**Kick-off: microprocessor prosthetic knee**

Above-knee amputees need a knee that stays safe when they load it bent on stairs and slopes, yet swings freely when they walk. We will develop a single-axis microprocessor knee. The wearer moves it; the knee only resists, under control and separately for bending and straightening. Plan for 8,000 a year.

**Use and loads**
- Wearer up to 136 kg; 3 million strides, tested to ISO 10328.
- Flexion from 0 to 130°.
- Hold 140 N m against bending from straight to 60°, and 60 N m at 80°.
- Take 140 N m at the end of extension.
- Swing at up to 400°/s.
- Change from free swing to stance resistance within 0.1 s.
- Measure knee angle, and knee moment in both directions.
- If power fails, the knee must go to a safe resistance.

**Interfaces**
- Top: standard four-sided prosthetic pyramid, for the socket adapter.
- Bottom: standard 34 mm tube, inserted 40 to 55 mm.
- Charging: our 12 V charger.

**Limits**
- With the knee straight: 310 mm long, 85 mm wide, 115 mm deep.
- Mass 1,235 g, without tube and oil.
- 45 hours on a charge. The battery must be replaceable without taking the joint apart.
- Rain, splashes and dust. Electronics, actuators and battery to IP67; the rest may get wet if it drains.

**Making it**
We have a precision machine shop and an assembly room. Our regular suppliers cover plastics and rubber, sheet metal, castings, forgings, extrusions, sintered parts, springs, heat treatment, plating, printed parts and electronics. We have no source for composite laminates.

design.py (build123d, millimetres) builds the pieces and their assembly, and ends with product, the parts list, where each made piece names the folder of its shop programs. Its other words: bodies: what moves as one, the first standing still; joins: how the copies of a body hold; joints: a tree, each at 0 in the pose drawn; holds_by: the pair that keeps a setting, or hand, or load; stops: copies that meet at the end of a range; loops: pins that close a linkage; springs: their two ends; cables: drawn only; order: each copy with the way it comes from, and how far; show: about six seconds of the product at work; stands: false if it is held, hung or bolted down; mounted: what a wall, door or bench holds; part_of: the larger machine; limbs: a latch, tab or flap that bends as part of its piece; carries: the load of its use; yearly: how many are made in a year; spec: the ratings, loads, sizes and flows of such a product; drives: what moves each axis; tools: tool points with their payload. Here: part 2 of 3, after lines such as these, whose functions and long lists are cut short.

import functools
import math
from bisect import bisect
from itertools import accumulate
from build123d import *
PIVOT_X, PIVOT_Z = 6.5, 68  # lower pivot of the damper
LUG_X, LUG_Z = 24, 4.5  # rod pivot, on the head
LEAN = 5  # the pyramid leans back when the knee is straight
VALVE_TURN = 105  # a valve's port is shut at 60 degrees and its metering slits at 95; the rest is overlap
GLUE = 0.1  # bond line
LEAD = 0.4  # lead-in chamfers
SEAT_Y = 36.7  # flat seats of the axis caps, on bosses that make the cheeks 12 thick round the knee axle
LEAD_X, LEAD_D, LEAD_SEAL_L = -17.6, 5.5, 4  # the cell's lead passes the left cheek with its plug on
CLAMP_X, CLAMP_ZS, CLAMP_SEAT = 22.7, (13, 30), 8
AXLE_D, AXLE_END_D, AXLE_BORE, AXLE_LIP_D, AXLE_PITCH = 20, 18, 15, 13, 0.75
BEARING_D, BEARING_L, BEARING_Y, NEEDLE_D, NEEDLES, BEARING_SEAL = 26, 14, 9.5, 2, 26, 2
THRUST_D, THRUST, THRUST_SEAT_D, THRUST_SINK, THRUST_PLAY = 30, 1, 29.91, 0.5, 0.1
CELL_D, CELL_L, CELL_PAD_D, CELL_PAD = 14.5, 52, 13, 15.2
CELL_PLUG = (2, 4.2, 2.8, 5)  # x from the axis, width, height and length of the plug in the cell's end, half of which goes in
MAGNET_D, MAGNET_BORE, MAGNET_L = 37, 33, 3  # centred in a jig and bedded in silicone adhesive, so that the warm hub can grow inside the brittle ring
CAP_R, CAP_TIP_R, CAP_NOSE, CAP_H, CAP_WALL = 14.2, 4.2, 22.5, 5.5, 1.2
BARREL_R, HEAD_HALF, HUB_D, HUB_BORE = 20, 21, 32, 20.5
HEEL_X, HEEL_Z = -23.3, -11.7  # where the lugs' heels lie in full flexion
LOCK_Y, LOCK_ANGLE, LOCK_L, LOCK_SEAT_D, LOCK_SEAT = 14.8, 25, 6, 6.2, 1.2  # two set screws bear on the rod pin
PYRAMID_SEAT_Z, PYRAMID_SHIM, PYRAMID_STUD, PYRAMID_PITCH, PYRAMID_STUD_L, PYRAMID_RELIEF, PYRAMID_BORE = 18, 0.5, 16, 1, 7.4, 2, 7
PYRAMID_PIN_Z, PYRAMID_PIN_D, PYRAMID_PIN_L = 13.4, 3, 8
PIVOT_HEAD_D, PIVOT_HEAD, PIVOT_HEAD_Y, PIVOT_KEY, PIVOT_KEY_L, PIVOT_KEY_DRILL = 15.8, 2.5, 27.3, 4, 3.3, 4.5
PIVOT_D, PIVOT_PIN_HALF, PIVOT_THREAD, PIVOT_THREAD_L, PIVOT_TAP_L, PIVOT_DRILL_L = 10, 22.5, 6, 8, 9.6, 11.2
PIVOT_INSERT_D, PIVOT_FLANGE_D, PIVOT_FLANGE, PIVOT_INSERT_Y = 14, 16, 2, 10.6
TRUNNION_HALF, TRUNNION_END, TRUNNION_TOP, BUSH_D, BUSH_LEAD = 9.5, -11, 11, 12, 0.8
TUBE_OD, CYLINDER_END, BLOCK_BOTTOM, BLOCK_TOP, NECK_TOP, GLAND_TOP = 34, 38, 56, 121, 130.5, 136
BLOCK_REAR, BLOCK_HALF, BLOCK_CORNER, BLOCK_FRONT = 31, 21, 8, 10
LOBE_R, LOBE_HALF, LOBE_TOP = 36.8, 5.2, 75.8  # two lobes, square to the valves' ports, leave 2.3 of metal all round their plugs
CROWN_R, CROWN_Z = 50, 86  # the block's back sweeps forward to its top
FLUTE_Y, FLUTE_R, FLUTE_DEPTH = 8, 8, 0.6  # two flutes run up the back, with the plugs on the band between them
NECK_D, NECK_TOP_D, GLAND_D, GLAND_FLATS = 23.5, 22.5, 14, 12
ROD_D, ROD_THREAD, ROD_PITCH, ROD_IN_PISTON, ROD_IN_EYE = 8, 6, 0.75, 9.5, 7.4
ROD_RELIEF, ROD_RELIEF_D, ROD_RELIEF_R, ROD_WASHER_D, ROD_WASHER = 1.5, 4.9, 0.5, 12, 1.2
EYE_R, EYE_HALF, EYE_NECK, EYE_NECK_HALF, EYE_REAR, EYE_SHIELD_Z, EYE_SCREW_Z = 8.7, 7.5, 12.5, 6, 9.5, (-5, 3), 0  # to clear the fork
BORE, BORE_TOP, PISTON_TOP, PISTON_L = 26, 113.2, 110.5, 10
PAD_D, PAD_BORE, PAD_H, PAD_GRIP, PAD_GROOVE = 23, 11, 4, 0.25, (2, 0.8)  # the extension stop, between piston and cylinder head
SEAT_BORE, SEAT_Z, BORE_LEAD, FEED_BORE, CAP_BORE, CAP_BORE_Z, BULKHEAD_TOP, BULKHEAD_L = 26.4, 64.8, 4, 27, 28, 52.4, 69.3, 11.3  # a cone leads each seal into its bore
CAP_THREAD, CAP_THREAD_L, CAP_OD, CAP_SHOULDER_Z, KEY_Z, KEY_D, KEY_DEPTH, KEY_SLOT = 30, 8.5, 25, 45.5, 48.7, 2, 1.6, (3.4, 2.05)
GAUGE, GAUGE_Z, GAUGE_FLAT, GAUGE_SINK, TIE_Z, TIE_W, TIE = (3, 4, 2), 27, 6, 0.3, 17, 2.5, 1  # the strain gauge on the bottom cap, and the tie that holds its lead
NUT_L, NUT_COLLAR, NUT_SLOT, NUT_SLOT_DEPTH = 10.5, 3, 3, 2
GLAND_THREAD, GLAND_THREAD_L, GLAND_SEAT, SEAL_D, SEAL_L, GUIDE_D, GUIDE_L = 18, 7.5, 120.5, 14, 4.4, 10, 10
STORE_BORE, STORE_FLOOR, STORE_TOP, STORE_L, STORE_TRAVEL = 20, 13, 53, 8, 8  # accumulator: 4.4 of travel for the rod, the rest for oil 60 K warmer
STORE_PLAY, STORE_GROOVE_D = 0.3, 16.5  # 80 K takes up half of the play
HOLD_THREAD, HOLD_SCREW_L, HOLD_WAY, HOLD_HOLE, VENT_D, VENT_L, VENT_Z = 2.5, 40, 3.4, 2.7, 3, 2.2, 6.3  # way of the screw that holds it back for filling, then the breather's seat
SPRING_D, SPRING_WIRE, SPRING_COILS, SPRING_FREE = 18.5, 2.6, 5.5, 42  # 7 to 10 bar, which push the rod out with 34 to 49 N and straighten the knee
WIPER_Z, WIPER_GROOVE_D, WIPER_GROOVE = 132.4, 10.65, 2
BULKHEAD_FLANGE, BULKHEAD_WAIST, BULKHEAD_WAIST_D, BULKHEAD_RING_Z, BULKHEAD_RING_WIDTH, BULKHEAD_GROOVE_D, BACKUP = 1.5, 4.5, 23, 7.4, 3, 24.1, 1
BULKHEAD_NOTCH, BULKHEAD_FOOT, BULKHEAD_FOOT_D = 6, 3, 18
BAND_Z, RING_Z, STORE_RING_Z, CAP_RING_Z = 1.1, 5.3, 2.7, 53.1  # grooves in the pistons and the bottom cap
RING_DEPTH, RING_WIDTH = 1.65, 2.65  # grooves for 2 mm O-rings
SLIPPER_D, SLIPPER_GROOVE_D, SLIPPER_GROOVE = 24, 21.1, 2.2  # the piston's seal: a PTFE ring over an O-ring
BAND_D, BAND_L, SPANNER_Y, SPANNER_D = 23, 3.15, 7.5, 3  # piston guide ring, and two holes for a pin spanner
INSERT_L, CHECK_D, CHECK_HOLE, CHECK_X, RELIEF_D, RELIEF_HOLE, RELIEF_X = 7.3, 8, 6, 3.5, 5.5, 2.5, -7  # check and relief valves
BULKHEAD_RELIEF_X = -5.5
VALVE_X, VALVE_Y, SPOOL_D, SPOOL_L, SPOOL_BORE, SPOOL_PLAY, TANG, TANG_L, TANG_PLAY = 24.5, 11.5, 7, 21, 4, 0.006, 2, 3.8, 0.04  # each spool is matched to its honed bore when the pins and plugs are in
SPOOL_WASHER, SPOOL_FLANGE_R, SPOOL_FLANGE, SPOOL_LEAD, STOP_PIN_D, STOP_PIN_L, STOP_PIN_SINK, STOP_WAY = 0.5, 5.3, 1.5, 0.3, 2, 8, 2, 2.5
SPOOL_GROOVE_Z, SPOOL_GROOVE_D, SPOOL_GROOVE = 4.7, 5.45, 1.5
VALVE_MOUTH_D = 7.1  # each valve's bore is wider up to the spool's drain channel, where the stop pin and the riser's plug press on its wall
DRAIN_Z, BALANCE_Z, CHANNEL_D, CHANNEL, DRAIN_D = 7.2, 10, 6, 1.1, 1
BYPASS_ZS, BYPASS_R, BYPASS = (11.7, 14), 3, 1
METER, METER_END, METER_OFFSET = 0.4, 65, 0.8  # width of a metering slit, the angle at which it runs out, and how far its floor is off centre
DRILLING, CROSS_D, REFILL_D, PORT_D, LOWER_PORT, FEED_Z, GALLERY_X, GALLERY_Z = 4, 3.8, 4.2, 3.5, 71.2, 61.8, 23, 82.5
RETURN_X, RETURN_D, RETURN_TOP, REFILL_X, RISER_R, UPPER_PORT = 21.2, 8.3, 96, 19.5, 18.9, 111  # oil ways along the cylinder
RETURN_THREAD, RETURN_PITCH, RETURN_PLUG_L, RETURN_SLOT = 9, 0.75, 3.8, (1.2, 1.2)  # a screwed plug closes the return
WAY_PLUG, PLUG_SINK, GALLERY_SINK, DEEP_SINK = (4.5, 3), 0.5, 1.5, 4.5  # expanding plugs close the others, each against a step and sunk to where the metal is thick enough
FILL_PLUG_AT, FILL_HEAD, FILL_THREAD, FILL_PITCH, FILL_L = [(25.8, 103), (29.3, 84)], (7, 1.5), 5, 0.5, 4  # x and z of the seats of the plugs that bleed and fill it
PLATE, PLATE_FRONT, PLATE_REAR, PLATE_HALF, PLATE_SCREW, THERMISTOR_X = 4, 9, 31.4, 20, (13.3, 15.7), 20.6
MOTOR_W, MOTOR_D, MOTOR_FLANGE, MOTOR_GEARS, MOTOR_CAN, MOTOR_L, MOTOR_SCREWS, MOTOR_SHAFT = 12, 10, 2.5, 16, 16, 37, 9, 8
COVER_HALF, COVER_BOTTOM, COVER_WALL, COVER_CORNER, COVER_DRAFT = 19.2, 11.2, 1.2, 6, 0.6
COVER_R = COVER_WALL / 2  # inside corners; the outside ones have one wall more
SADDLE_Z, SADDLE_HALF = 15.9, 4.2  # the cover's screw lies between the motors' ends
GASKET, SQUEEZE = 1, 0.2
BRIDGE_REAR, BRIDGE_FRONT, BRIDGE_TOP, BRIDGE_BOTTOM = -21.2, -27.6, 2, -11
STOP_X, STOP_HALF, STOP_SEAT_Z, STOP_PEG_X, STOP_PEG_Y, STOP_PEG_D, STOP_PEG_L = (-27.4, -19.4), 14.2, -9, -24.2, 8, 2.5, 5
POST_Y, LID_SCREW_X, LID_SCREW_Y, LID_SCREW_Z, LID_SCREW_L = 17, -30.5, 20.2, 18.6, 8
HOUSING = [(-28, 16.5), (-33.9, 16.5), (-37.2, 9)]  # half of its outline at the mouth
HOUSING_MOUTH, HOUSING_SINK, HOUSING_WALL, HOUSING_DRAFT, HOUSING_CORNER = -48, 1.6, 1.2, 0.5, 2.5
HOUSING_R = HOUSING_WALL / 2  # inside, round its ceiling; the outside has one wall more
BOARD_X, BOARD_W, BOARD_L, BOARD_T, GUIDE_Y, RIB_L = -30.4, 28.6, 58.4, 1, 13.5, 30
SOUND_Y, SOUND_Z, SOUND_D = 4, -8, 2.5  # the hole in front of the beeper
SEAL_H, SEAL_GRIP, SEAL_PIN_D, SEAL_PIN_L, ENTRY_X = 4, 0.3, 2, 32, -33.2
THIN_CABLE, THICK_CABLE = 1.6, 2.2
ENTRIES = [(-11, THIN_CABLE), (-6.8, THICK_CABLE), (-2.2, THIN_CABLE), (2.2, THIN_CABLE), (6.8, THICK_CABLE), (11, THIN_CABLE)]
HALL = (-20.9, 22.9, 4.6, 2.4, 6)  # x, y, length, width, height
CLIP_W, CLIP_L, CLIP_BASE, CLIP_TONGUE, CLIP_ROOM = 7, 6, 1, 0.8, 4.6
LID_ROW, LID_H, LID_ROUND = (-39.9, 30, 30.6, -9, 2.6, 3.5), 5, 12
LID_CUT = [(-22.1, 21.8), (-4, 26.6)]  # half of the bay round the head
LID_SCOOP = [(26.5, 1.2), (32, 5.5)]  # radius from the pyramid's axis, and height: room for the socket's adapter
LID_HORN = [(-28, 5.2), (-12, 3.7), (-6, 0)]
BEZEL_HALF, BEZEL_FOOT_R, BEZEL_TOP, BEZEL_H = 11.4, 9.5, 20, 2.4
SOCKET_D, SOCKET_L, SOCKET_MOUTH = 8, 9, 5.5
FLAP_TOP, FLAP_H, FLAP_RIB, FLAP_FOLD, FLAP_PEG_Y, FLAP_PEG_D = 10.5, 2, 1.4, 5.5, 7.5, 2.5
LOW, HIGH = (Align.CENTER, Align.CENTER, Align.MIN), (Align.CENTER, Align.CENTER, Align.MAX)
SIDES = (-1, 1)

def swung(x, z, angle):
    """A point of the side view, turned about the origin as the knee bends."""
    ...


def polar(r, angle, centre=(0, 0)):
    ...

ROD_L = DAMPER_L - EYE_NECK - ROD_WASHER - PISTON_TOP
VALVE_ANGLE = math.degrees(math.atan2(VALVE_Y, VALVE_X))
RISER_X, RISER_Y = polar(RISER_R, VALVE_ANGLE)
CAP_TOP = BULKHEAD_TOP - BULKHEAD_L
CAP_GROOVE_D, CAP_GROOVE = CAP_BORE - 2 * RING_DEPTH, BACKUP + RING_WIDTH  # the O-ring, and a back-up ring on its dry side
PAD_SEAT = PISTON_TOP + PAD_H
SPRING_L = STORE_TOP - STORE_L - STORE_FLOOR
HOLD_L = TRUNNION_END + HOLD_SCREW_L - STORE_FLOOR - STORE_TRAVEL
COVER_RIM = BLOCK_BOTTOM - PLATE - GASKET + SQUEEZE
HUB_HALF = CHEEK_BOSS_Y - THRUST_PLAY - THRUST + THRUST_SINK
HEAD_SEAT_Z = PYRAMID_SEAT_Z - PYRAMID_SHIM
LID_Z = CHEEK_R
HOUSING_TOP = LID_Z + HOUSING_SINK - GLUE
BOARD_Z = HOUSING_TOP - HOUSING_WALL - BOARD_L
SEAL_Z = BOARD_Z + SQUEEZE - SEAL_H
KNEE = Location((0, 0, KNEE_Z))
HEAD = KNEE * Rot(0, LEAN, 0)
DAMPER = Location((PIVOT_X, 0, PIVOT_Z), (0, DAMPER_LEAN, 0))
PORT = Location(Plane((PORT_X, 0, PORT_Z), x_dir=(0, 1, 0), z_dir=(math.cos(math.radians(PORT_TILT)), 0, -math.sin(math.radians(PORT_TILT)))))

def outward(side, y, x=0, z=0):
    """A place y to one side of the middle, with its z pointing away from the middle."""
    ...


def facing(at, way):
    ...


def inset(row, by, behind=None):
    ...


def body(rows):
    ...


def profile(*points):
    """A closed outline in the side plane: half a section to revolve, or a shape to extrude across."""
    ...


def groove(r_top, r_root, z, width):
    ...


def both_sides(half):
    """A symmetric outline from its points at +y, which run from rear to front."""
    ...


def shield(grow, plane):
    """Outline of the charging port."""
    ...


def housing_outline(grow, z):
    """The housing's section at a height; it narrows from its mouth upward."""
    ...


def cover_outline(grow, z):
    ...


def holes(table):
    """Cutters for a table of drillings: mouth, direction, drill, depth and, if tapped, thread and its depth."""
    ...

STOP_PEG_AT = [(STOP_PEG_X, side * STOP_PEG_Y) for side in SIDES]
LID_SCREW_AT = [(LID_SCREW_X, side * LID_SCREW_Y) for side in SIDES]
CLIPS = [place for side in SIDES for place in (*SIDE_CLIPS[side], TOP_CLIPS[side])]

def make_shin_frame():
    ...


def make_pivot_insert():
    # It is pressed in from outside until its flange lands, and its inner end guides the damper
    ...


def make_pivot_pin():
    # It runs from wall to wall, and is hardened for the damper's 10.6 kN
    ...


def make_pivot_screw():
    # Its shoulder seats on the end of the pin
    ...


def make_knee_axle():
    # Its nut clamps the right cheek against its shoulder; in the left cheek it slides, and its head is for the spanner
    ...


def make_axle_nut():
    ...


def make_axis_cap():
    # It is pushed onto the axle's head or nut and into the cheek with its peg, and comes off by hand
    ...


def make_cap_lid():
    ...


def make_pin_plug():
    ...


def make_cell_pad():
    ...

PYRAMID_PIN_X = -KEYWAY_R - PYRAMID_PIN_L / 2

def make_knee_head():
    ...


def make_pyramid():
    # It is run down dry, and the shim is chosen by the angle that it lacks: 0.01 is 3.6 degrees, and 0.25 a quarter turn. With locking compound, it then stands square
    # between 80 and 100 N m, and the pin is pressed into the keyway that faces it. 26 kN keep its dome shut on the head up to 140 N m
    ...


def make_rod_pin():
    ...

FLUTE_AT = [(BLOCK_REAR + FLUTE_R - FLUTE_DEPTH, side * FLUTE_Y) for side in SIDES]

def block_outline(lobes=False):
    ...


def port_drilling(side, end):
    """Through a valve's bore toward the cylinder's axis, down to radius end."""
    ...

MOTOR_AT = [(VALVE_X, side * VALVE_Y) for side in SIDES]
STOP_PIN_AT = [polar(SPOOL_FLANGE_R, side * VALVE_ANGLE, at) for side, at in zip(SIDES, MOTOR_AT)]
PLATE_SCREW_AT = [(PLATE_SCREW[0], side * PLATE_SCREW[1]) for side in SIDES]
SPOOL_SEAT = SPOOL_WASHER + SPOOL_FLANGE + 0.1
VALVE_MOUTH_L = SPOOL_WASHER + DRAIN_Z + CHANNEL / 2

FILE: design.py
PLUGGED = [
    port_drilling(-1, BORE / 2 - 1),
    port_drilling(1, RISER_R - 0.5),
    ((GALLERY_X, BLOCK_HALF, GALLERY_Z), (0, -1, 0), DRILLING, BLOCK_HALF + VALVE_Y),
    ((RISER_X, BLOCK_HALF, UPPER_PORT), (0, -1, 0), CROSS_D, BLOCK_HALF),
    ((BLOCK_REAR, 0, FEED_Z), (-1, 0, 0), DRILLING, BLOCK_REAR - FEED_BORE / 2 + 1),
    ((-TUBE_OD / 2, 0, UPPER_PORT), (1, 0, 0), DRILLING, TUBE_OD / 2 + REFILL_X - 1),
    ((RISER_X, RISER_Y, BLOCK_BOTTOM), (0, 0, 1), DRILLING, UPPER_PORT + 0.5 - BLOCK_BOTTOM)]
PLUG_SINKS = [PLUG_SINK, PLUG_SINK, GALLERY_SINK, DEEP_SINK, PLUG_SINK, PLUG_SINK, DEEP_SINK]
PLUG_SEATS = [(at, way, WAY_PLUG[0], WAY_PLUG[1] + sink) for (at, way, *_), sink in zip(PLUGGED, PLUG_SINKS)]
REAR_PLUGS = [((x, 0, z), (-1, 0, 0), FILL_THREAD - FILL_PITCH, FILL_L + 2.3, FILL_THREAD, FILL_L + 1.2) for x, z in FILL_PLUG_AT]
KEY_HOLE = ((0.4 - TUBE_OD / 2, 0, KEY_Z), (1, 0, 0), 2.5, 5, 3, 3.5)
OPEN_DRILLINGS = [
    ((RETURN_X, 0, BLOCK_BOTTOM), (0, 0, 1), RETURN_D, RETURN_TOP - INSERT_L - 1.5 - BLOCK_BOTTOM, RETURN_THREAD, RETURN_PLUG_L + 1.5),
    ((REFILL_X, 0, RETURN_TOP - 1), (0, 0, 1), REFILL_D, UPPER_PORT + 1.5 - RETURN_TOP),
    *(((x, y, BLOCK_BOTTOM), (0, 0, 1), 2.05, 8, 2.5, 6) for x, y in PLATE_SCREW_AT)]
REAMED = [
    ((RETURN_X, 0, BLOCK_BOTTOM), (0, 0, 1), CHECK_D, RETURN_TOP - BLOCK_BOTTOM),
    *(((x, y, BLOCK_BOTTOM), (0, 0, 1), SPOOL_D, GALLERY_Z + 2.5 - BLOCK_BOTTOM) for x, y in MOTOR_AT),
    *(((x, y, BLOCK_BOTTOM), (0, 0, 1), STOP_PIN_D, STOP_PIN_L - STOP_PIN_SINK + 0.6) for x, y in STOP_PIN_AT)]


def cylinder_bore():
    """Half the section of the room along the cylinder's axis, from its open end up."""
    thread, gland, top, shoulder = CAP_THREAD / 2, GLAND_THREAD / 2, CYLINDER_END + CAP_THREAD_L, CAP_TOP + BULKHEAD_FLANGE
    return [(thread, CYLINDER_END), (thread, top), (thread - 0.5, top), (thread - 0.5, CAP_BORE_Z - 1.8), (CAP_BORE / 2, CAP_BORE_Z), (CAP_BORE / 2, shoulder), (FEED_BORE / 2, shoulder),
            (FEED_BORE / 2, SEAT_Z - 0.9), (SEAT_BORE / 2, SEAT_Z), (SEAT_BORE / 2, BULKHEAD_TOP), (BORE / 2, BULKHEAD_TOP + BORE_LEAD), (BORE / 2, BORE_TOP),
            (PAD_D / 2 + 0.3, BORE_TOP), (PAD_D / 2, BORE_TOP + 0.3), (PAD_D / 2, PAD_SEAT), (ROD_D / 2 + 0.3, PAD_SEAT),
            (ROD_D / 2 + 0.3, GLAND_SEAT - SEAL_L), (SEAL_D / 2, GLAND_SEAT - SEAL_L), (SEAL_D / 2, GLAND_SEAT - 0.6), (SEAL_D / 2 + 0.3, GLAND_SEAT), (gland - 0.5, GLAND_SEAT),
            (gland - 0.5, NECK_TOP - GLAND_THREAD_L - 0.5), (gland, NECK_TOP - GLAND_THREAD_L - 0.5), (gland, NECK_TOP)]


def make_cylinder():
    # It is hard anodised, and then the main bore and both valve bores are honed, which also takes the burrs off their ports
    r, crown = TUBE_OD / 2 - 0.4, Axis((BLOCK_REAR - CROWN_R, 0, CROWN_Z), (0, -1, 0))
    with BuildPart() as cylinder:
        extrude(block_outline(), BLOCK_TOP - BLOCK_BOTTOM, dir=(0, 0, 1))
        with BuildSketch(Plane.XY.offset(CROWN_Z)):  # the back's outline sweeps forward round an axis across the block
            with Locations((BLOCK_REAR - BLOCK_CORNER + 0.2, 0)):
                Rectangle(30, 2 * BLOCK_HALF + 4, align=(Align.MIN, Align.CENTER))
            with Locations((BLOCK_REAR, 0)):
                RectangleRounded(30, 2 * BLOCK_HALF, BLOCK_CORNER, align=(Align.MAX, Align.CENTER), mode=Mode.SUBTRACT)
            with Locations(*FLUTE_AT):
                Circle(FLUTE_R)
        revolve(axis=crown, revolution_arc=60, mode=Mode.SUBTRACT)
        extrude(block_outline(lobes=True), LOBE_TOP - BLOCK_BOTTOM, dir=(0, 0, 1))
        revolve(profile((0, CYLINDER_END), (r - LEAD, CYLINDER_END), (r, CYLINDER_END + LEAD), (r, BLOCK_BOTTOM), (0, BLOCK_BOTTOM)), Axis.Z)
        revolve(profile((0, BLOCK_TOP), (NECK_D / 2, BLOCK_TOP), (NECK_TOP_D / 2, NECK_TOP - 0.7), (NECK_TOP_D / 2 - 0.7, NECK_TOP), (0, NECK_TOP)), Axis.Z)
        revolve(profile((0, CYLINDER_END), *cylinder_bore(), (0, NECK_TOP)), Axis.Z, mode=Mode.SUBTRACT)
        with Locations(*(facing(at, (1, 0, 0)) for at, *_ in REAR_PLUGS)):
            Cylinder(FILL_HEAD[0] / 2 + 0.1, 6, align=LOW, mode=Mode.SUBTRACT)
        for cutter in holes([*OPEN_DRILLINGS, *REAMED, *PLUGGED, *PLUG_SEATS, *REAR_PLUGS, KEY_HOLE]):
            add(cutter, mode=Mode.SUBTRACT)
        with Locations(*(facing((x, y, BLOCK_BOTTOM + SPOOL_SEAT), (0, 0, -1)) for x, y in MOTOR_AT)):
            Cylinder(SPOOL_FLANGE_R + 0.1, SPOOL_SEAT, align=LOW, mode=Mode.SUBTRACT)
            CounterSinkHole(VALVE_MOUTH_D / 2, SPOOL_D / 2 + SPOOL_LEAD, VALVE_MOUTH_L - SPOOL_SEAT, 60)
    return cylinder.part


def make_sealing_plug():
    # z = 0 is its slotted end. It sees the accumulator's pressure only; sealant holds it flush, and the motor plate lies under it
    with BuildPart() as plug:
        Cylinder(RETURN_THREAD / 2, RETURN_PLUG_L, align=LOW)
        chamfer(plug.edges().filter_by(GeomType.CIRCLE), 0.5)
        Box(2 * RETURN_THREAD, *RETURN_SLOT, align=LOW, mode=Mode.SUBTRACT)
    return plug.part


def make_gland():
    # z = 0 is its seat over the rod seal
    thread, r, hole, deck, top = GLAND_THREAD / 2, GLAND_D / 2, ROD_D / 2 + 0.15, NECK_TOP - GLAND_SEAT, GLAND_TOP - GLAND_SEAT
    with BuildPart() as gland:
        revolve(profile((GUIDE_D / 2 + LEAD, 0), (thread - 0.9, 0), (thread - 0.6, 0.3), (thread - 0.6, deck - GLAND_THREAD_L), (thread, deck - GLAND_THREAD_L + 0.6),
                        (thread, deck - 0.6), (thread - 0.6, deck), (r, deck), (r, top - 1.2), (r - 2, top), (hole, top),
                        *groove(hole, WIPER_GROOVE_D / 2, WIPER_Z - GLAND_SEAT, WIPER_GROOVE)[::-1], (hole, GUIDE_L), (GUIDE_D / 2, GUIDE_L), (GUIDE_D / 2, LEAD)), Axis.Z)
        with Locations(*((0, side * (GLAND_FLATS / 2 + 2), deck + 0.5) for side in SIDES)):
            Box(GLAND_D, 4, top, align=LOW, mode=Mode.SUBTRACT)
    return gland.part


def make_piston_rod():
    # z = 0 is the shoulder on the piston's washer; the thread reliefs are rounded. ROD_D holds over the chrome.
    # Piston and eye are tightened with 9 N m: 8 kN keep both joints shut while the extension stop pulls with 5.8 kN
    r, thread, root = ROD_D / 2, ROD_THREAD / 2, ROD_RELIEF_D / 2
    with BuildPart() as rod:
        with BuildSketch(Plane.XZ) as section:
            Polygon((0, -ROD_IN_PISTON), (thread - 0.6, -ROD_IN_PISTON), (thread, 0.6 - ROD_IN_PISTON), *groove(thread, root, -ROD_RELIEF, ROD_RELIEF)[:3], (r, 0), (r, ROD_L - 0.8),
                    (r - 0.2, ROD_L), *groove(thread, root, ROD_L, ROD_RELIEF)[1:], (thread, ROD_L + ROD_IN_EYE - 0.6), (thread - 0.6, ROD_L + ROD_IN_EYE), (0, ROD_L + ROD_IN_EYE), align=None)
            fillet(section.vertices().group_by(Axis.X)[2], ROD_RELIEF_R)
        revolve(axis=Axis.Z)
    return rod.part


SPANNER_HOLES = [((0, side * SPANNER_Y, 0), (0, 0, 1), SPANNER_D, SPANNER_D) for side in SIDES]


def make_piston():
    # A pin spanner holds it through the open cylinder while the eye is tightened
    r = BORE / 2 - 0.1
    with BuildPart() as piston:
        revolve(profile((ROD_THREAD / 2, 0), (r - LEAD, 0), (r, LEAD), *groove(r, BAND_D / 2, BAND_Z, BAND_L), *groove(r, SLIPPER_GROOVE_D / 2, RING_Z, SLIPPER_GROOVE),
                        (r, PISTON_L - LEAD), (r - LEAD, PISTON_L), (ROD_THREAD / 2, PISTON_L)), Axis.Z)
        with Locations((0, 0, PISTON_L)):
            Hole(ROD_WASHER_D / 2 + 0.1, ROD_WASHER)
        with Locations(facing((RELIEF_X, 0, 0), (0, 0, -1))):
            CounterBoreHole(RELIEF_HOLE / 2, RELIEF_D / 2, INSERT_L)
        add(holes(SPANNER_HOLES), mode=Mode.SUBTRACT)
    return piston.part


BULKHEAD_SEATS = [(CHECK_X, CHECK_D, CHECK_HOLE), (BULKHEAD_RELIEF_X, RELIEF_D, RELIEF_HOLE)]


def make_bulkhead():
    # Oil comes round its waist and through the notch in its foot to the accumulator; the lower chamber's pressure holds both valves on their shoulders
    # Its flange alone takes the cap nut's force, straight from the bottom cap to the cylinder's shoulder; the nose with the seal is free at its end
    r, flange, waist, foot = SEAT_BORE / 2 - 0.03, CAP_BORE / 2 - 0.03, BULKHEAD_WAIST_D / 2, BULKHEAD_FOOT_D / 2
    with BuildPart() as bulkhead:
        revolve(profile((0, BULKHEAD_FOOT), (foot, BULKHEAD_FOOT), (foot, 0), (flange, 0), (flange, BULKHEAD_FLANGE), *groove(r, waist, BULKHEAD_FLANGE, BULKHEAD_WAIST)[1:],
                        *groove(r, BULKHEAD_GROOVE_D / 2, BULKHEAD_RING_Z, BULKHEAD_RING_WIDTH), (r, BULKHEAD_L - 0.3), (r - 0.3, BULKHEAD_L), (0, BULKHEAD_L)), Axis.Z)
        Box(2 * SEAT_BORE, BULKHEAD_NOTCH, BULKHEAD_FOOT, align=LOW, mode=Mode.SUBTRACT)
        for x, d, hole in BULKHEAD_SEATS:
            with Locations((x, 0, BULKHEAD_L)):
                CounterBoreHole(hole / 2, d / 2, INSERT_L)
    return bulkhead.part


GAUGE_X = GAUGE_SINK - CAP_OD / 2
LEAD_ON_CAP = -(CAP_OD + THIN_CABLE) / 2
HOLD_HOLES = [((0, 0, TRUNNION_END), (0, 0, 1), d, end - TRUNNION_END) for d, end in ((HOLD_WAY, 0), (HOLD_HOLE, STORE_FLOOR + 1), (VENT_D, VENT_Z + VENT_L))]


def key_slot():
    with BuildSketch(Plane.YZ.offset(KEY_DEPTH - CAP_BORE / 2)) as sketch:
        with Locations((0, KEY_Z)):
            SlotOverall(*KEY_SLOT, rotation=90)
    return sketch.sketch

def make_bottom_cap():
    # The key screw, in a slot that leaves it 0.7 each way along the axis, sets its pivot square to the block. The cap nut, at 40 N m, presses it on the bulkhead with 8.5 kN.
    # All of the damper's force, the extension stop's too, passes its tube, where the strain gauge reads it. Its bore is hard anodised and honed
    r, spigot, bore = CAP_OD / 2, CAP_BORE / 2 - 0.03, STORE_BORE / 2
    with BuildPart() as cap:
        revolve(profile((0, TRUNNION_END), (r - 2, TRUNNION_END), (r, TRUNNION_END + 2), (r, CAP_SHOULDER_Z), (spigot, CAP_SHOULDER_Z),
                        *groove(spigot, CAP_GROOVE_D / 2, CAP_RING_Z, CAP_GROOVE), (spigot, CAP_TOP - LEAD), (spigot - LEAD, CAP_TOP),
                        (bore + 0.5, CAP_TOP), (bore, CAP_TOP - 1.4), (bore, STORE_FLOOR), (0, STORE_FLOOR)), Axis.Z)
        with Locations(*((0, side * (TRUNNION_HALF + 5), TRUNNION_TOP) for side in SIDES)):
            Box(2 * CAP_OD, 10, 30, align=HIGH, mode=Mode.SUBTRACT)
        with Locations(*(outward(side, TRUNNION_HALF) for side in SIDES)):
            CounterSinkHole(BUSH_D / 2, BUSH_D / 2 + BUSH_LEAD, TRUNNION_HALF + 1, 90)
        add(holes(HOLD_HOLES), mode=Mode.SUBTRACT)
        extrude(key_slot(), 2 * KEY_DEPTH, dir=(-1, 0, 0), mode=Mode.SUBTRACT)
        with Locations((GAUGE_X, 0, GAUGE_Z)):
            Box(1, CAP_OD, GAUGE_FLAT, align=(Align.MAX, Align.CENTER, Align.CENTER), mode=Mode.SUBTRACT)
    return cap.part


def make_cap_nut():
    # z = 0 is its slotted end
    thread, bore = CAP_THREAD / 2, CAP_OD / 2 + 0.1
    with BuildPart() as nut:
        revolve(profile((bore, 0), (thread - 0.7, 0), (thread - 0.7, NUT_COLLAR), (thread, NUT_COLLAR + 0.7), (thread, NUT_L - 0.7), (thread - 0.7, NUT_L), (bore + LEAD, NUT_L),
                        (bore, NUT_L - LEAD)), Axis.Z)
        with PolarLocations(0, 2, angular_range=180):
            Box(2 * CAP_THREAD, NUT_SLOT, NUT_SLOT_DEPTH, align=LOW, mode=Mode.SUBTRACT)
    return nut.part


STEM_HOLE = ((0, 0, STORE_TRAVEL - SPRING_L), (0, 0, 1), HOLD_THREAD - 0.45, HOLD_L + 1.5, HOLD_THREAD, HOLD_L)


def make_accumulator_piston():
    # Its stem guides the spring and ends the stroke on the floor of the bore. For filling, a screw M2.5 x 40 is run home in the stem from under the bottom cap, and draws
    # the piston back to where it is drawn; when both fill plugs are shut the screw comes out, and the spring puts the oil under 7 bar
    r, stem, end = (STORE_BORE - STORE_PLAY) / 2, SPRING_D / 2 - SPRING_WIRE - 0.45, STORE_TRAVEL - SPRING_L
    with BuildPart() as piston:
        revolve(profile((0, end), (stem - 1, end), (stem, end + 1), (stem, 0), (r - LEAD, 0), (r, LEAD), *groove(r, STORE_GROOVE_D / 2, STORE_RING_Z, RING_WIDTH),
                        (r, STORE_L - LEAD), (r - LEAD, STORE_L), (0, STORE_L)), Axis.Z)
        add(holes([STEM_HOLE]), mode=Mode.SUBTRACT)
    return piston.part


def tube(outer, inner, long):
    with BuildPart() as part:
        Cylinder(outer / 2, long, align=LOW)
        Hole(inner / 2)
    return part.part


def make_accumulator_spring():
    return tube(SPRING_D, SPRING_D - 2 * SPRING_WIRE, SPRING_L)


SPOOL_R, SPOOL_PORT_Z = (SPOOL_D - SPOOL_PLAY) / 2, LOWER_PORT - BLOCK_BOTTOM - SPOOL_WASHER
METER_CENTRE = polar(-METER_OFFSET, 90 + math.degrees(math.asin(METER_OFFSET / 2 / SPOOL_R)) - METER_END)
SPOOL_HOLES = [((0, 0, SPOOL_L), (0, 0, -1), SPOOL_BORE, SPOOL_L - DRAIN_Z), ((-SPOOL_R, 0, SPOOL_PORT_Z), (1, 0, 0), PORT_D, SPOOL_D + 0.2),
               ((-SPOOL_R, 0, DRAIN_Z + CHANNEL / 2), (1, 0, 0), DRAIN_D, SPOOL_R - 1)]
STOP_ENDS = [turn + way * math.degrees((STOP_WAY - STOP_PIN_D) / 2 / SPOOL_FLANGE_R) for turn, way in ((-VALVE_TURN, 1), (0, -1))]


def make_valve_spool():
    # Open, its port faces the cylinder, and the oil leaves through its top. Two slits that run out to nothing meter the stance over 35 degrees.
    # Two bypass grooves and a channel lead the pressure to its far side, so that it bears no side load; a second channel drains what leaks before it reaches the O-ring.
    # The gap in its flange meets the stop pin at both ends of the turn.
    r = SPOOL_R
    with BuildSketch(Plane.XY.offset(SPOOL_PORT_Z)) as slit:
        Rectangle(SPOOL_D, SPOOL_D, align=(Align.MIN, Align.MAX))
        with Locations(METER_CENTRE):
            Circle(r, mode=Mode.SUBTRACT)
    with BuildPart() as spool:
        revolve(profile((0, 0), (SPOOL_FLANGE_R, 0), (SPOOL_FLANGE_R, SPOOL_FLANGE), *groove(r, r - 0.2, SPOOL_FLANGE, CHANNEL)[1:], *groove(r, SPOOL_GROOVE_D / 2, SPOOL_GROOVE_Z, SPOOL_GROOVE),
                        *groove(r, CHANNEL_D / 2, DRAIN_Z, CHANNEL), *groove(r, CHANNEL_D / 2, BALANCE_Z, CHANNEL), (r, SPOOL_L - 0.3), (r - 0.3, SPOOL_L), (0, SPOOL_L)), Axis.Z)
        add(holes(SPOOL_HOLES), mode=Mode.SUBTRACT)
        cut = extrude(slit.sketch, METER / 2, both=True, mode=Mode.PRIVATE)
        with PolarLocations(0, 2):
            add(cut, mode=Mode.SUBTRACT)
        with BuildSketch(Plane.YZ):
            with Locations(*((side * (CHANNEL_D / 2 + BYPASS_R), sum(BYPASS_ZS) / 2) for side in SIDES)):
                SlotCenterToCenter(BYPASS_ZS[1] - BYPASS_ZS[0], 2 * BYPASS_R, rotation=90)
        extrude(amount=BYPASS / 2, both=True, mode=Mode.SUBTRACT)
        with BuildSketch():
            SlotArc(Edge.make_circle(SPOOL_FLANGE_R, Plane.XY, *STOP_ENDS), STOP_WAY)
        extrude(amount=SPOOL_FLANGE, mode=Mode.SUBTRACT)
        Box(TANG + TANG_PLAY, 2 * SPOOL_D, TANG_L, align=LOW, mode=Mode.SUBTRACT)
    return spool.part


def eye_outline():
    with BuildSketch(Plane.XZ) as sketch:
        with BuildLine():
            ring = CenterArc((0, 0), EYE_R, 45, 165)
            Polyline(ring @ 1, (-EYE_NECK_HALF, -7), (-EYE_NECK_HALF, -EYE_NECK), (EYE_REAR, -EYE_NECK), (EYE_REAR, EYE_SHIELD_Z[1]), ring @ 0)
        make_face()
        fillet(sketch.vertices().sort_by_distance((-EYE_NECK_HALF, -7, 0))[0], 3.2)
    return sketch.sketch


def eye_cone(z):
    """Radius of the turned neck, which cuts the eye's back to the shape of a shield."""
    return EYE_NECK_HALF - 0.2 + (EYE_REAR - EYE_NECK_HALF + 0.2) * (z + EYE_NECK) / (EYE_SHIELD_Z[0] + EYE_NECK), z


EYE_HOLES = [((0, 0, -EYE_NECK), (0, 0, 1), ROD_THREAD - 0.8, EYE_NECK - 2, ROD_THREAD, EYE_NECK - 3.4), ((EYE_REAR, 0, EYE_SCREW_Z), (-1, 0, 0), 3.3, EYE_REAR - 2, 4, EYE_REAR - 3.4)]


def make_rod_eye():
    # It is of tempered steel, as the extension stop pulls on its ring at every step. The screw in its back closes the grease hole between the two bushes
    # The bore's chamfers clear the radius under each flange of these ISO 3547 bushes
    with BuildPart() as eye:
        extrude(eye_outline(), EYE_HALF, both=True)
        revolve(profile((0, -EYE_NECK), eye_cone(-EYE_NECK), eye_cone(2 * EYE_R), (0, 2 * EYE_R)), Axis.Z, mode=Mode.INTERSECT)
        with Locations(*(outward(side, EYE_HALF) for side in SIDES)):
            CounterSinkHole(BUSH_D / 2, BUSH_D / 2 + BUSH_LEAD, EYE_HALF + 1, 90)
        add(holes(EYE_HOLES), mode=Mode.SUBTRACT)
    return eye.part


MOTOR_SCREW_AT = [(x, y + side * MOTOR_SCREWS / 2) for x, y in MOTOR_AT for side in SIDES]
MOTOR_BOSS_HOLE, MOTOR_SCREW_HOLE, MOTOR_SCREW_SEAT, MOTOR_SCREW_SINK, PLATE_SCREW_HOLE = 4.02, 1.8, 3.4, 2.5, 2.9
PLATE_PIN_HOLES = [((x, y, 0), (0, 0, -1), STOP_PIN_D + 0.02, STOP_PIN_SINK + 0.7) for x, y in STOP_PIN_AT]


def plate_outline():
    with BuildSketch() as sketch:
        with Locations(((PLATE_FRONT + PLATE_REAR) / 2, 0)):
            Rectangle(PLATE_REAR - PLATE_FRONT, 2 * PLATE_HALF)
        Circle(TUBE_OD / 2 + 0.1, mode=Mode.SUBTRACT)
        fillet(sketch.vertices(), 1.5)
    return sketch.sketch


def make_motor_plate():
    # The two stop pins locate it on the block, where it is bedded in non-setting sealant, and each motor's boss fits it closely
    with BuildPart() as plate:
        extrude(plate_outline(), -PLATE, dir=(0, 0, 1))
        with Locations(*MOTOR_AT):
            Hole(MOTOR_BOSS_HOLE / 2)
        with Locations(*MOTOR_SCREW_AT):
            CounterBoreHole(MOTOR_SCREW_HOLE / 2, MOTOR_SCREW_SEAT / 2, MOTOR_SCREW_SINK)
        with Locations(*PLATE_SCREW_AT):
            Hole(PLATE_SCREW_HOLE / 2)
        with Locations((VALVE_X, 0)):
            Hole(1.5)
        add(holes(PLATE_PIN_HOLES), mode=Mode.SUBTRACT)
    return plate.part


def saddle(grow):
    with BuildPart() as notch:
        with BuildSketch(Plane((VALVE_X, 0, SADDLE_Z + grow))):
            Rectangle(PLATE_REAR, 2 * (SADDLE_HALF + grow))
        extrude(amount=COVER_BOTTOM - SADDLE_Z - grow - 1, taper=-2)
        fillet(notch.edges().filter_by(Axis.X).group_by(Axis.Z)[-1], COVER_R + grow)
    return notch.part


def cover_corners(shape):
    """The edges round both floors, and those where the saddle meets the long walls."""
    arch = [e for e in shape.edges() if e.bounding_box().max.Z < COVER_RIM - 1 and e.bounding_box().size.X < COVER_WALL]
    return {*shape.edges().group_by(Axis.Z)[0], *arch}


@functools.cache
def cover_outside():
    with BuildPart() as cover:
        extrude(cover_outline(0, COVER_RIM), COVER_BOTTOM - COVER_RIM, taper=COVER_DRAFT)
        add(saddle(0), mode=Mode.SUBTRACT)
        fillet(cover_corners(cover.part), COVER_R + COVER_WALL)
        with Locations(*((x, y, COVER_BOTTOM) for x, y in MOTOR_AT)):
            Cylinder(2, COVER_WALL, align=LOW, mode=Mode.SUBTRACT)
        with Locations((VALVE_X, 0, SADDLE_Z)):
            Cylinder(1.6, COVER_WALL, align=LOW, mode=Mode.SUBTRACT)
    return cover.part


@functools.cache
def cover_room():
    with BuildPart() as room:
        extrude(cover_outline(-COVER_WALL, COVER_RIM), COVER_BOTTOM + COVER_WALL - COVER_RIM, taper=COVER_DRAFT)
        add(saddle(COVER_WALL), mode=Mode.SUBTRACT)
        fillet(cover_corners(room.part), COVER_R)
    return room.part


def make_drive_cover():
    with BuildPart() as cover:
        add(cover_outside())
        add(cover_room(), mode=Mode.SUBTRACT)
    return cover.part


def make_drive_gasket():
    with BuildPart() as gasket:
        extrude(cover_outline(0, 0), GASKET)
        extrude(cover_outline(-COVER_WALL - 0.3, 0), GASKET, mode=Mode.SUBTRACT)
    return gasket.part


# ---------------------------------------------------------------- stops and electronics
def make_extension_pad():
    # z = 0 is its seat. The piston lands on it, so that the rod bears the whole extension moment and no metal meets: at 55 Shore D it gives 0.3 at 60 N m and 0.7 at 140 N m,
    # of 2.7 that it has. Four grooves let the oil in and out
    with BuildPart() as pad:
        Cone((PAD_D + PAD_GRIP) / 2, (PAD_D + PAD_GRIP) / 2 - 0.07, PAD_H, align=LOW)
        Cone(PAD_BORE / 2, PAD_BORE / 2 + 0.07, PAD_H, align=LOW, mode=Mode.SUBTRACT)
        with Locations((0, 0, PAD_H)):
            with PolarLocations(0, 2, start_angle=45, angular_range=180):
                Box(2 * PAD_D, *PAD_GROOVE, align=HIGH, mode=Mode.SUBTRACT)
    return pad.part


def make_flexion_stop():
    # z = 0 lies under the bridge. When it has given 0.7 the heels land on the bridge beside it; thicker ones end flexion at 122 or 114 degrees
    with BuildPart() as stop:
        with BuildSketch():
            with Locations((sum(STOP_X) / 2, 0)):
                RectangleRounded(STOP_X[1] - STOP_X[0], 2 * STOP_HALF, 1)
        extrude(amount=STOP_SEAT_Z - HEEL_Z, taper=1)
        with Locations(*STOP_PEG_AT):
            Cone(STOP_PEG_D / 2, STOP_PEG_D / 2 + 0.15, STOP_PEG_L, align=HIGH)
    return stop.part


@functools.cache
def housing_outside():
    with BuildPart() as housing:
        loft([housing_outline(0, z) for z in (HOUSING_MOUTH, HOUSING_TOP)])
        fillet(housing.edges().group_by(Axis.Z)[-1], HOUSING_R + HOUSING_WALL)
    return housing.part


@functools.cache
def housing_room():
    ceiling = HOUSING_TOP - HOUSING_WALL
    with BuildPart() as room:
        loft([housing_outline(-HOUSING_WALL, z) for z in (HOUSING_MOUTH, ceiling)])
        fillet(room.edges().group_by(Axis.Z)[-1], HOUSING_R)
        with BuildSketch(Plane.XY.offset(ceiling)):  # two pairs of ribs, between which the board's upper end wedges
            for x in (BOARD_X + 1 - 0.03, BOARD_X - BOARD_T - 1 + 0.03):
                with Locations(*((x, side * (GUIDE_Y + 1.5)) for side in SIDES)):
                    Rectangle(2, 3)
        extrude(amount=-RIB_L, taper=HOUSING_DRAFT, mode=Mode.SUBTRACT)
    return room.part


SOUND_X = HOUSING[-1][0] + (SOUND_Z - HOUSING_MOUTH) * math.tan(math.radians(HOUSING_DRAFT))
SEAL_PIN_AT = (BOARD_X - 0.2, 0, SEAL_Z - SEAL_PIN_D / 2)
HOUSING_HOLES = [((SOUND_X - 0.1, SOUND_Y, SOUND_Z), (1, 0, 0), SOUND_D, HOUSING_WALL + 0.6),
                 *(((SEAL_PIN_AT[0], side * HOUSING[0][1], SEAL_PIN_AT[2]), (0, -side, 0), SEAL_PIN_D, HOUSING_WALL + 1) for side in SIDES)]


def make_electronics_housing():
    # A bell, shut above: its one joint is the cable seal in its mouth
    with BuildPart() as housing:
        add(housing_outside())
        add(housing_room(), mode=Mode.SUBTRACT)
        add(holes(HOUSING_HOLES), mode=Mode.SUBTRACT)
    return housing.part


def seal_outline():
    return Pos(0, 0, -SEAL_Z) * housing_outline(SEAL_GRIP - HOUSING_WALL, SEAL_Z)


def make_cable_seal():
    # It is larger than the mouth all round and its holes are smaller than the leads; it presses the board up into its ribs, and a pin keeps it in.
    # Each hole is slit to the front edge, so that a lead is laid in with its plug on; the slits are pressed shut and aren't drawn
    with BuildPart() as seal:
        extrude(seal_outline(), SEAL_H)
        for y, d in ENTRIES:
            with Locations((ENTRY_X, y)):
                Hole((d - SEAL_GRIP) / 2)
    return seal.part


def make_main_board():
    with BuildPart() as board:
        with BuildSketch():
            RectangleRounded(BOARD_W, BOARD_L, 1)
        extrude(amount=BOARD_T)
    return board.part


def lid_dome():
    turns = [math.radians(a) for a in range(0, 81, 10)]
    return body([inset((LID_Z + LID_H * math.sin(t) / math.sin(turns[-1]), *LID_ROW), LID_ROUND * (1 - math.cos(t)) + 0.5 * t) for t in turns])


@functools.cache
def lid_outside():
    with BuildPart() as lid:
        add(lid_dome())
        with BuildSketch(Plane.XZ.offset(-40)):
            with BuildLine():  # its two horns fall away to the rear
                horn = [(x, LID_Z + z) for x, z in LID_HORN]
                Spline(*horn, tangents=((1, -0.05), (0.25, -1)))
                Polyline(horn[-1], (horn[-1][0], 0), (40, 0), (40, 40), (horn[0][0], 40), horn[0])
            make_face()
        extrude(amount=80, dir=(0, -1, 0), mode=Mode.SUBTRACT)
        with BuildSketch(Plane.XY.offset(LID_Z - 1)) as bay:
            Polygon(*both_sides([(10, LID_CUT[-1][1]), *LID_CUT[::-1]]), align=None)
            fillet(bay.vertices().group_by(Axis.X)[0], 1)
        extrude(amount=LID_H + 2, taper=-3, mode=Mode.SUBTRACT)
        scoop = Solid.revolve(profile((0, LID_SCOOP[0][1]), *LID_SCOOP, (0, LID_SCOOP[1][1])).face(), 360, Axis.Z)
        add(Pos(swung(0, LID_Z, LEAN)[0], 0, LID_Z) * scoop, mode=Mode.SUBTRACT)
        with Locations(*((x, y, LID_SCREW_Z) for x, y in LID_SCREW_AT)):
            Cone(2.05, 2.2, LID_H, align=LOW, mode=Mode.SUBTRACT)
    return lid.part


@functools.cache
def lid_room():
    """The recess into which the housing is bonded."""
    with BuildPart() as room:
        loft([housing_outline(GLUE, LID_Z + z) for z in (-HOUSING_SINK, HOUSING_SINK)])
        fillet(room.edges().group_by(Axis.Z)[-1], HOUSING_R + HOUSING_WALL + GLUE)
    return room.part


def make_top_lid():
    with BuildPart() as lid:
        add(lid_outside())
        add(lid_room(), mode=Mode.SUBTRACT)
        with Locations(*((x, y, LID_Z) for x, y in LID_SCREW_AT)):
            Hole(1.1)
    return lid.part


def make_port_bezel():
    with BuildPart() as bezel:
        extrude(shield(0, Plane.XY), BEZEL_H, dir=(0, 0, 1))
        chamfer(bezel.edges().group_by(Axis.Z)[-1], 0.6)
        with Locations(*((side * BEZEL_HALF / 2, FLAP_TOP + 5, BEZEL_H) for side in SIDES)):
            Box(1.2, 11, 1, mode=Mode.SUBTRACT)
        Hole(SOCKET_D / 2)
        with Locations((0, FLAP_PEG_Y)):
            Hole(FLAP_PEG_D / 2)
    return bezel.part


def make_port_cover():
    with BuildPart() as flap:
        extrude(shield(-0.3, Plane.XY), FLAP_H, dir=(0, 0, 1))
        with Locations((0, FLAP_TOP - 15)):
            Cylinder(15, 4 * FLAP_H, mode=Mode.INTERSECT)
        chamfer(flap.edges().group_by(Axis.Z)[-1], 0.8)
        with BuildSketch(Plane.XY.offset(FLAP_H)):
            SlotArc(Edge.make_three_point_arc((-7.2, 3), (0, 1), (7.2, 3)), 2.6)
        extrude(amount=FLAP_RIB, taper=15)
        Cone(SOCKET_MOUTH / 2, SOCKET_MOUTH / 2 + 0.25, 1.8, align=HIGH)
        with Locations((0, FLAP_PEG_Y)):
            Cylinder(FLAP_PEG_D / 2 - GLUE / 2, BEZEL_H - 0.3, align=HIGH)
    return flap.part


# ---------------------------------------------------------------- bought parts
CAP_SCREWS = {2: (3.8, 1.5), 2.5: (4.5, 2), 3: (5.5, 2.5), 5: (8.5, 4)}  # ISO 4762: head and key


def key_socket(key, top, deep):
    with BuildSketch(Plane.XY.offset(top)) as sketch:
        RegularPolygon(key / 2, 6, major_radius=False)
    return Solid.extrude(sketch.sketch.face(), (0, 0, -deep))


def make_cap_screw(d, long):
    head, key = CAP_SCREWS[d]
    with BuildPart() as screw:
        revolve(profile((0, -long), (0.38 * d, -long), (d / 2, 0.12 * d - long), (d / 2, 0), (head / 2, 0), (head / 2, 0.9 * d), (head / 2 - 0.08 * d, d), (0, d)), Axis.Z)
        add(key_socket(key, d, 0.55 * d), mode=Mode.SUBTRACT)
    return screw.part


def make_set_screw(d, long):
    with BuildPart() as screw:
        revolve(profile((0, -long), (0.38 * d, -long), (d / 2, 0.12 * d - long), (d / 2, 0), (0, 0)), Axis.Z)
        add(key_socket(d / 2, 0, 0.4 * long), mode=Mode.SUBTRACT)
    return screw.part


def make_motor_screw():
    with BuildPart() as screw:
        revolve(profile((0, -3), (0.8, -3), (0.8, 0), (1.6, 0), (1.6, 0.6), (1, 1.3), (0, 1.3)), Axis.Z)
        with Locations((0, 0, 1.3)):
            Box(1.6, 0.4, 1.4, mode=Mode.SUBTRACT)
            Box(0.4, 1.6, 1.4, mode=Mode.SUBTRACT)
    return screw.part


def make_o_ring(bore, cord):
    with BuildPart() as ring:
        Torus((bore + cord) / 2, cord / 2)
    return ring.part


def make_bearing_cup():
    # z = 0 is its inner end; the seal lies in the outer one
    r = BEARING_D / 2
    with BuildPart() as cup:
        Cylinder(r, BEARING_L, align=LOW)
        fillet(cup.edges().filter_by(GeomType.CIRCLE), 0.8)
        with Locations((0, 0, 1)):
            Cylinder(r - 1, BEARING_L - 2, align=LOW, mode=Mode.SUBTRACT)
        Hole(AXLE_D / 2 + 0.4)
    return cup.part


def make_bearing_seal():
    r, lip = BEARING_D / 2 - 1, AXLE_D / 2 - 0.1
    with BuildPart() as seal:
        revolve(profile((r, 0), (r, BEARING_SEAL), (r - 0.6, BEARING_SEAL), (r - 0.8, 0.7), (lip + 0.3, BEARING_SEAL - 0.2), (lip, BEARING_SEAL - 0.5), (lip + 0.8, 0)), Axis.Z)
    return seal.part


def make_bearing_needles():
    middle, long = (AXLE_D + NEEDLE_D) / 2, BEARING_L - BEARING_SEAL
    with BuildPart() as needles:
        Cylinder(middle + 0.5, long - 2.2)
        Hole(middle - 0.4)
        with PolarLocations(middle, NEEDLES):
            Cylinder(NEEDLE_D / 2 - 0.01, long - 3.4)
    return needles.part


def make_dowel(d, long):
    with BuildPart() as pin:
        Cylinder(d / 2, long)
        chamfer(pin.edges().filter_by(GeomType.CIRCLE), 0.06 * d)
    return pin.part


def make_flanged_bush(long):
    with BuildPart() as bush:
        revolve(profile((PIVOT_D / 2, 1 - long), (BUSH_D / 2 - 0.2, 1 - long), (BUSH_D / 2, 1.6 - long), (BUSH_D / 2, 0), (9, 0), (9, 1), (PIVOT_D / 2 + 0.6, 1), (PIVOT_D / 2, 0.4)), Axis.Z)
    return bush.part


def make_rod_seal():
    r, out = ROD_D / 2, SEAL_D / 2
    with BuildPart() as seal:
        revolve(profile((r + 0.1, 0), (out - 0.1, 0), (out + 0.2, 3.3), (out - 0.4, 4), (out - 0.9, 4), ((r + out) / 2, 2.2), (r + 0.9, 4), (r + 0.4, 4), (r - 0.2, 3.3)), Axis.Z)
    return seal.part


def make_valve_insert(d, seat):
    """A pressed-in cartridge that opens toward +z; its ball and spring are inside it."""
    r = d / 2 + 0.02
    with BuildPart() as insert:
        revolve(profile((seat / 2, 0), (r - 0.3, 0), (r, 0.6), (r, INSERT_L - 0.6), (r - 0.3, INSERT_L), (r - 1, INSERT_L), (r - 1, 2.5), (seat / 2, 1.5)), Axis.Z)
    return insert.part


def make_expander(d, long):
    """A sleeve that a pin has spread; z = 0 is its outer end."""
    r = d / 2 + 0.02
    with BuildPart() as plug:
        revolve(profile((0, -1), (0.3 * d, -1), (0.3 * d, 0), (r, 0), (r, 0.6 - long), (r - 0.3, -long), (0, -long)), Axis.Z)
    return plug.part


def make_fill_plug():
    # Its O-ring lies in a groove under its head
    (head, high), r = FILL_HEAD, FILL_THREAD / 2
    with BuildPart() as plug:
        revolve(profile((0, -FILL_L), (r - 0.4, -FILL_L), (r, 0.4 - FILL_L), (r, 0), (head / 2, 0), (head / 2, high - 0.3), (head / 2 - 0.3, high), (0, high)), Axis.Z)
        add(key_socket(3, high, 2.2), mode=Mode.SUBTRACT)
    return plug.part


def make_key_screw():
    with BuildPart() as screw:
        revolve(profile((0, -4), (KEY_D / 2, -4), (KEY_D / 2, -2.5), (1.5, -2.1), (1.5, 0), (0, 0)), Axis.Z)
        add(key_socket(1.5, 0, 1.2), mode=Mode.SUBTRACT)
    return screw.part


def make_spring_pin(d, long):
    with BuildPart() as pin:
        Cylinder(d / 2 + 0.04, long)
        Hole(0.3 * d)
        Box(d, 0.15 * d, long, align=(Align.MIN, Align.CENTER, Align.CENTER), mode=Mode.SUBTRACT)
    return pin.part


def make_gear_motor():
    with BuildPart() as motor:
        with BuildSketch():
            SlotOverall(MOTOR_W, MOTOR_D)
        extrude(amount=-MOTOR_FLANGE)
        Cylinder(MOTOR_D / 2, MOTOR_GEARS, align=HIGH)
        Cylinder(MOTOR_D / 2 - 0.1, MOTOR_GEARS + MOTOR_CAN, align=HIGH)
        Cylinder(MOTOR_D / 2 - 0.3, MOTOR_L, align=HIGH)  # the encoder
        Cylinder(2, 0.8, align=LOW)
        Hole(1.53, 4)
        with Locations(*((side * MOTOR_SCREWS / 2, 0) for side in SIDES)):
            Hole(0.8, 2)
    return motor.part


def make_gear_motor_shaft():
    with BuildPart() as shaft:
        with Locations((0, 0, -4)):
            Cylinder(1.5, MOTOR_SHAFT + 4, align=LOW)
        with Locations(*((side * (TANG / 2 + 1), 0, PLATE - 0.5) for side in SIDES)):
            Box(2, 4, MOTOR_SHAFT, align=LOW, mode=Mode.SUBTRACT)
    return shaft.part


def make_grommet():
    with BuildPart() as grommet:
        revolve(profile((1, -1.1), (3.25, -1.1), *groove(3.25, 2, 0, COVER_WALL), (3.25, COVER_WALL + 1.1), (1, COVER_WALL + 1.1)), Axis.Z)
    return grommet.part


def make_cable_tie():
    # It is drawn tight round the bottom cap and the gauge's lead
    with BuildSketch() as bundle:
        Circle(CAP_OD / 2)
        with Locations((LEAD_ON_CAP, 0)):
            Circle(THIN_CABLE / 2)
        make_hull()
    with BuildPart() as tie:
        with BuildSketch():
            add(bundle.sketch)
            offset(amount=TIE)
        extrude(amount=TIE_W / 2, both=True)
        with Locations((0, CAP_OD / 2 + 0.3, 0)):
            Box(5, 3.6, 4.7, align=(Align.CENTER, Align.MIN, Align.CENTER))
        extrude(bundle.sketch, TIE_W, both=True, mode=Mode.SUBTRACT)
    return tie.part


def make_lead_clip():
    # z = 0 is its adhesive face. The leads are pushed in side by side, past the barb of its tongue
    edge, room, roof = CLIP_W / 2, CLIP_ROOM / 2, CLIP_BASE + THICK_CABLE
    with BuildPart() as clip:
        extrude(profile((-edge, 0), (edge, 0), (edge, roof + CLIP_TONGUE), (-edge, roof + CLIP_TONGUE), (-edge, roof), (-room, roof - 1), (-room, roof), (room, roof),
                        (room, CLIP_BASE), (-edge, CLIP_BASE)), CLIP_L / 2, both=True)
    return clip.part


def make_cell():
    with BuildPart() as cell:
        Cylinder(CELL_D / 2, CELL_L)
        fillet(cell.edges().filter_by(GeomType.CIRCLE), 0.6)
        with Locations((CELL_PLUG[0], 0, -CELL_L / 2)):
            Box(CELL_PLUG[1] - 0.06, *CELL_PLUG[2:], mode=Mode.SUBTRACT)
    return cell.part


def make_potted(long, wide, high):
    """A potted sensor or a plug, standing on z = 0."""
    with BuildPart() as sensor:
        Box(long, wide, high, align=LOW)
        chamfer(sensor.edges().group_by(Axis.Z)[-1], 0.3)
    return sensor.part


def make_beeper_vent():
    with BuildPart() as vent:
        Cylinder(3, 0.3, align=LOW)
    return vent.part


def make_charging_socket():
    with BuildPart() as socket:
        Cylinder(SOCKET_D / 2 - 0.02, SOCKET_L, align=HIGH)
        Hole(SOCKET_MOUTH / 2, 5.5)
        with Locations((0, 0, -5.5)):
            with PolarLocations(1.4, 4):
                Cylinder(0.35, 3.5, align=LOW)
    return socket.part


if __name__ == "__main__":
    pivot_insert, pivot_screw, pivot_bush, eye_bush = make_pivot_insert(), make_pivot_screw(), make_flanged_bush(9), make_flanged_bush(7)
    axis_cap, cap_lid, pin_plug, spool = make_axis_cap(), make_cap_lid(), make_pin_plug(), make_valve_spool()
    cup, needles, lip, thrust = make_bearing_cup(), make_bearing_needles(), make_bearing_seal(), tube(THRUST_D, AXLE_D + 0.1, THRUST)
    motor, shaft, motor_screw, grommet, check = make_gear_motor(), make_gear_motor_shaft(), make_motor_screw(), make_grommet(), make_valve_insert(CHECK_D, 4.5)
    clamp_screw, lid_screw, plate_screw, grease_screw = make_cap_screw(5, 20), make_cap_screw(2, LID_SCREW_L), make_cap_screw(2.5, 8), make_cap_screw(2.5, 3)

    lock_screw, fill_plug, way_plug, stop_pin = make_set_screw(5, LOCK_L), make_fill_plug(), make_expander(*WAY_PLUG), make_dowel(STOP_PIN_D + 0.01, STOP_PIN_L)
    spool_ring, spool_washer, relief = make_o_ring(5.3, 1), tube(SPOOL_D, 3.1, SPOOL_WASHER), make_valve_insert(RELIEF_D, 1.6)
    rod_washer, lead_clip = tube(ROD_WASHER_D, ROD_THREAD + 0.1, ROD_WASHER), make_lead_clip()
    PISTON, STORE = DAMPER * Pos(0, 0, PISTON_TOP - PISTON_L), DAMPER * Pos(0, 0, STORE_TOP - STORE_L)
    VALVES = [DAMPER * Pos(x, y, BLOCK_BOTTOM) * Rot(0, 0, math.copysign(VALVE_ANGLE, y)) for x, y in MOTOR_AT]
    FLIP = Rot(180, 0, 0)

    assembly = Compound(children=[
        Location() * make_shin_frame(),  # Shin frame-1
        *[outward(-1, CLAMP_SEAT, CLAMP_X, z) * clamp_screw for z in CLAMP_ZS],  # Clamp screw
        *[outward(side, PIVOT_INSERT_Y, PIVOT_X, PIVOT_Z) * pivot_insert for side in SIDES],  # Pivot insert
        outward(1, 0, PIVOT_X, PIVOT_Z) * make_pivot_pin(),  # Pivot pin-1
        *[outward(side, PIVOT_HEAD_Y, PIVOT_X, PIVOT_Z) * pivot_screw for side in SIDES],  # Pivot screw
        KNEE * outward(1, 0) * make_knee_axle(),  # Knee axle-1
        KNEE * outward(1, SEAT_Y) * make_axle_nut(),  # Axle nut-1
        KNEE * outward(1, 0) * make_cell(),  # Cell-1
        KNEE * outward(-1, (CELL_L - CELL_PLUG[3]) / 2, CELL_PLUG[0]) * make_potted(*CELL_PLUG[1:]),  # Cell plug-1
        KNEE * outward(1, CELL_L / 2) * make_cell_pad(),  # Cell pad-1
        KNEE * outward(-1, SEAT_Y - LEAD_SEAL_L, LEAD_X) * tube(LEAD_D + 0.6, THIN_CABLE, LEAD_SEAL_L),  # Lead seal-1
        *[KNEE * outward(side, SEAT_Y) * axis_cap for side in SIDES],  # Axis cap
        *[KNEE * outward(side, SEAT_Y + CAP_H) * cap_lid for side in SIDES],  # Cap lid
        KNEE * Pos(0, 0, STOP_SEAT_Z) * FLIP * make_flexion_stop(),  # Flexion stop-1
        KNEE * Pos(*HALL[:2], BRIDGE_BOTTOM) * FLIP * make_potted(*HALL[2:]),  # Angle sensor-1
        *[place * lead_clip for place in CLIPS],  # Lead clip
        KNEE * make_electronics_housing(),  # Electronics housing-1
        KNEE * Pos(SOUND_X, SOUND_Y, SOUND_Z) * Rot(0, HOUSING_DRAFT - 90, 0) * make_beeper_vent(),  # Beeper vent-1
        KNEE * Pos(0, 0, SEAL_Z) * make_cable_seal(),  # Cable seal-1
        KNEE * Pos(*SEAL_PIN_AT) * Rot(90, 0, 0) * make_spring_pin(SEAL_PIN_D, SEAL_PIN_L),  # Seal pin-1
        KNEE * Location(Plane((BOARD_X, 0, BOARD_Z + BOARD_L / 2), x_dir=(0, -1, 0), z_dir=(-1, 0, 0))) * make_main_board(),  # Main board-1
        KNEE * make_top_lid(),  # Top lid-1
        *[KNEE * Pos(x, y, LID_SCREW_Z) * lid_screw for x, y in LID_SCREW_AT],  # Lid screw
        PORT * make_port_bezel(),  # Port bezel-1
        PORT * Pos(0, 0, BEZEL_H) * make_charging_socket(),  # Charging socket-1
        PORT * Pos(0, 0, BEZEL_H) * make_port_cover(),  # Port cover-1
        HEAD * make_knee_head(),  # Knee head-1
        HEAD * Pos(0, 0, HEAD_SEAT_Z) * tube(35.5, PYRAMID_STUD + 0.2, PYRAMID_SHIM),  # Pyramid shim-1
        HEAD * make_pyramid(),  # Pyramid-1
        HEAD * facing((PYRAMID_PIN_X, 0, PYRAMID_PIN_Z), (1, 0, 0)) * make_dowel(PYRAMID_PIN_D, PYRAMID_PIN_L),  # Pyramid pin-1
        *[HEAD * outward(side, BEARING_Y) * cup for side in SIDES],  # Bearing cup
        *[HEAD * outward(side, BEARING_Y + (BEARING_L - BEARING_SEAL) / 2) * needles for side in SIDES],  # Bearing needles
        *[HEAD * outward(side, BEARING_Y + BEARING_L - BEARING_SEAL - 1) * lip for side in SIDES],  # Bearing seal
        *[HEAD * outward(side, HUB_HALF - THRUST_SINK) * thrust for side in SIDES],  # Thrust washer
        HEAD * outward(1, HEAD_HALF) * tube(MAGNET_D, MAGNET_BORE, MAGNET_L),  # Ring magnet-1
        HEAD * outward(1, 0, LUG_X, LUG_Z) * make_rod_pin(),  # Rod pin-1
        *[HEAD * outward(side, HEAD_HALF, LUG_X, LUG_Z) * pin_plug for side in SIDES],  # Pin plug
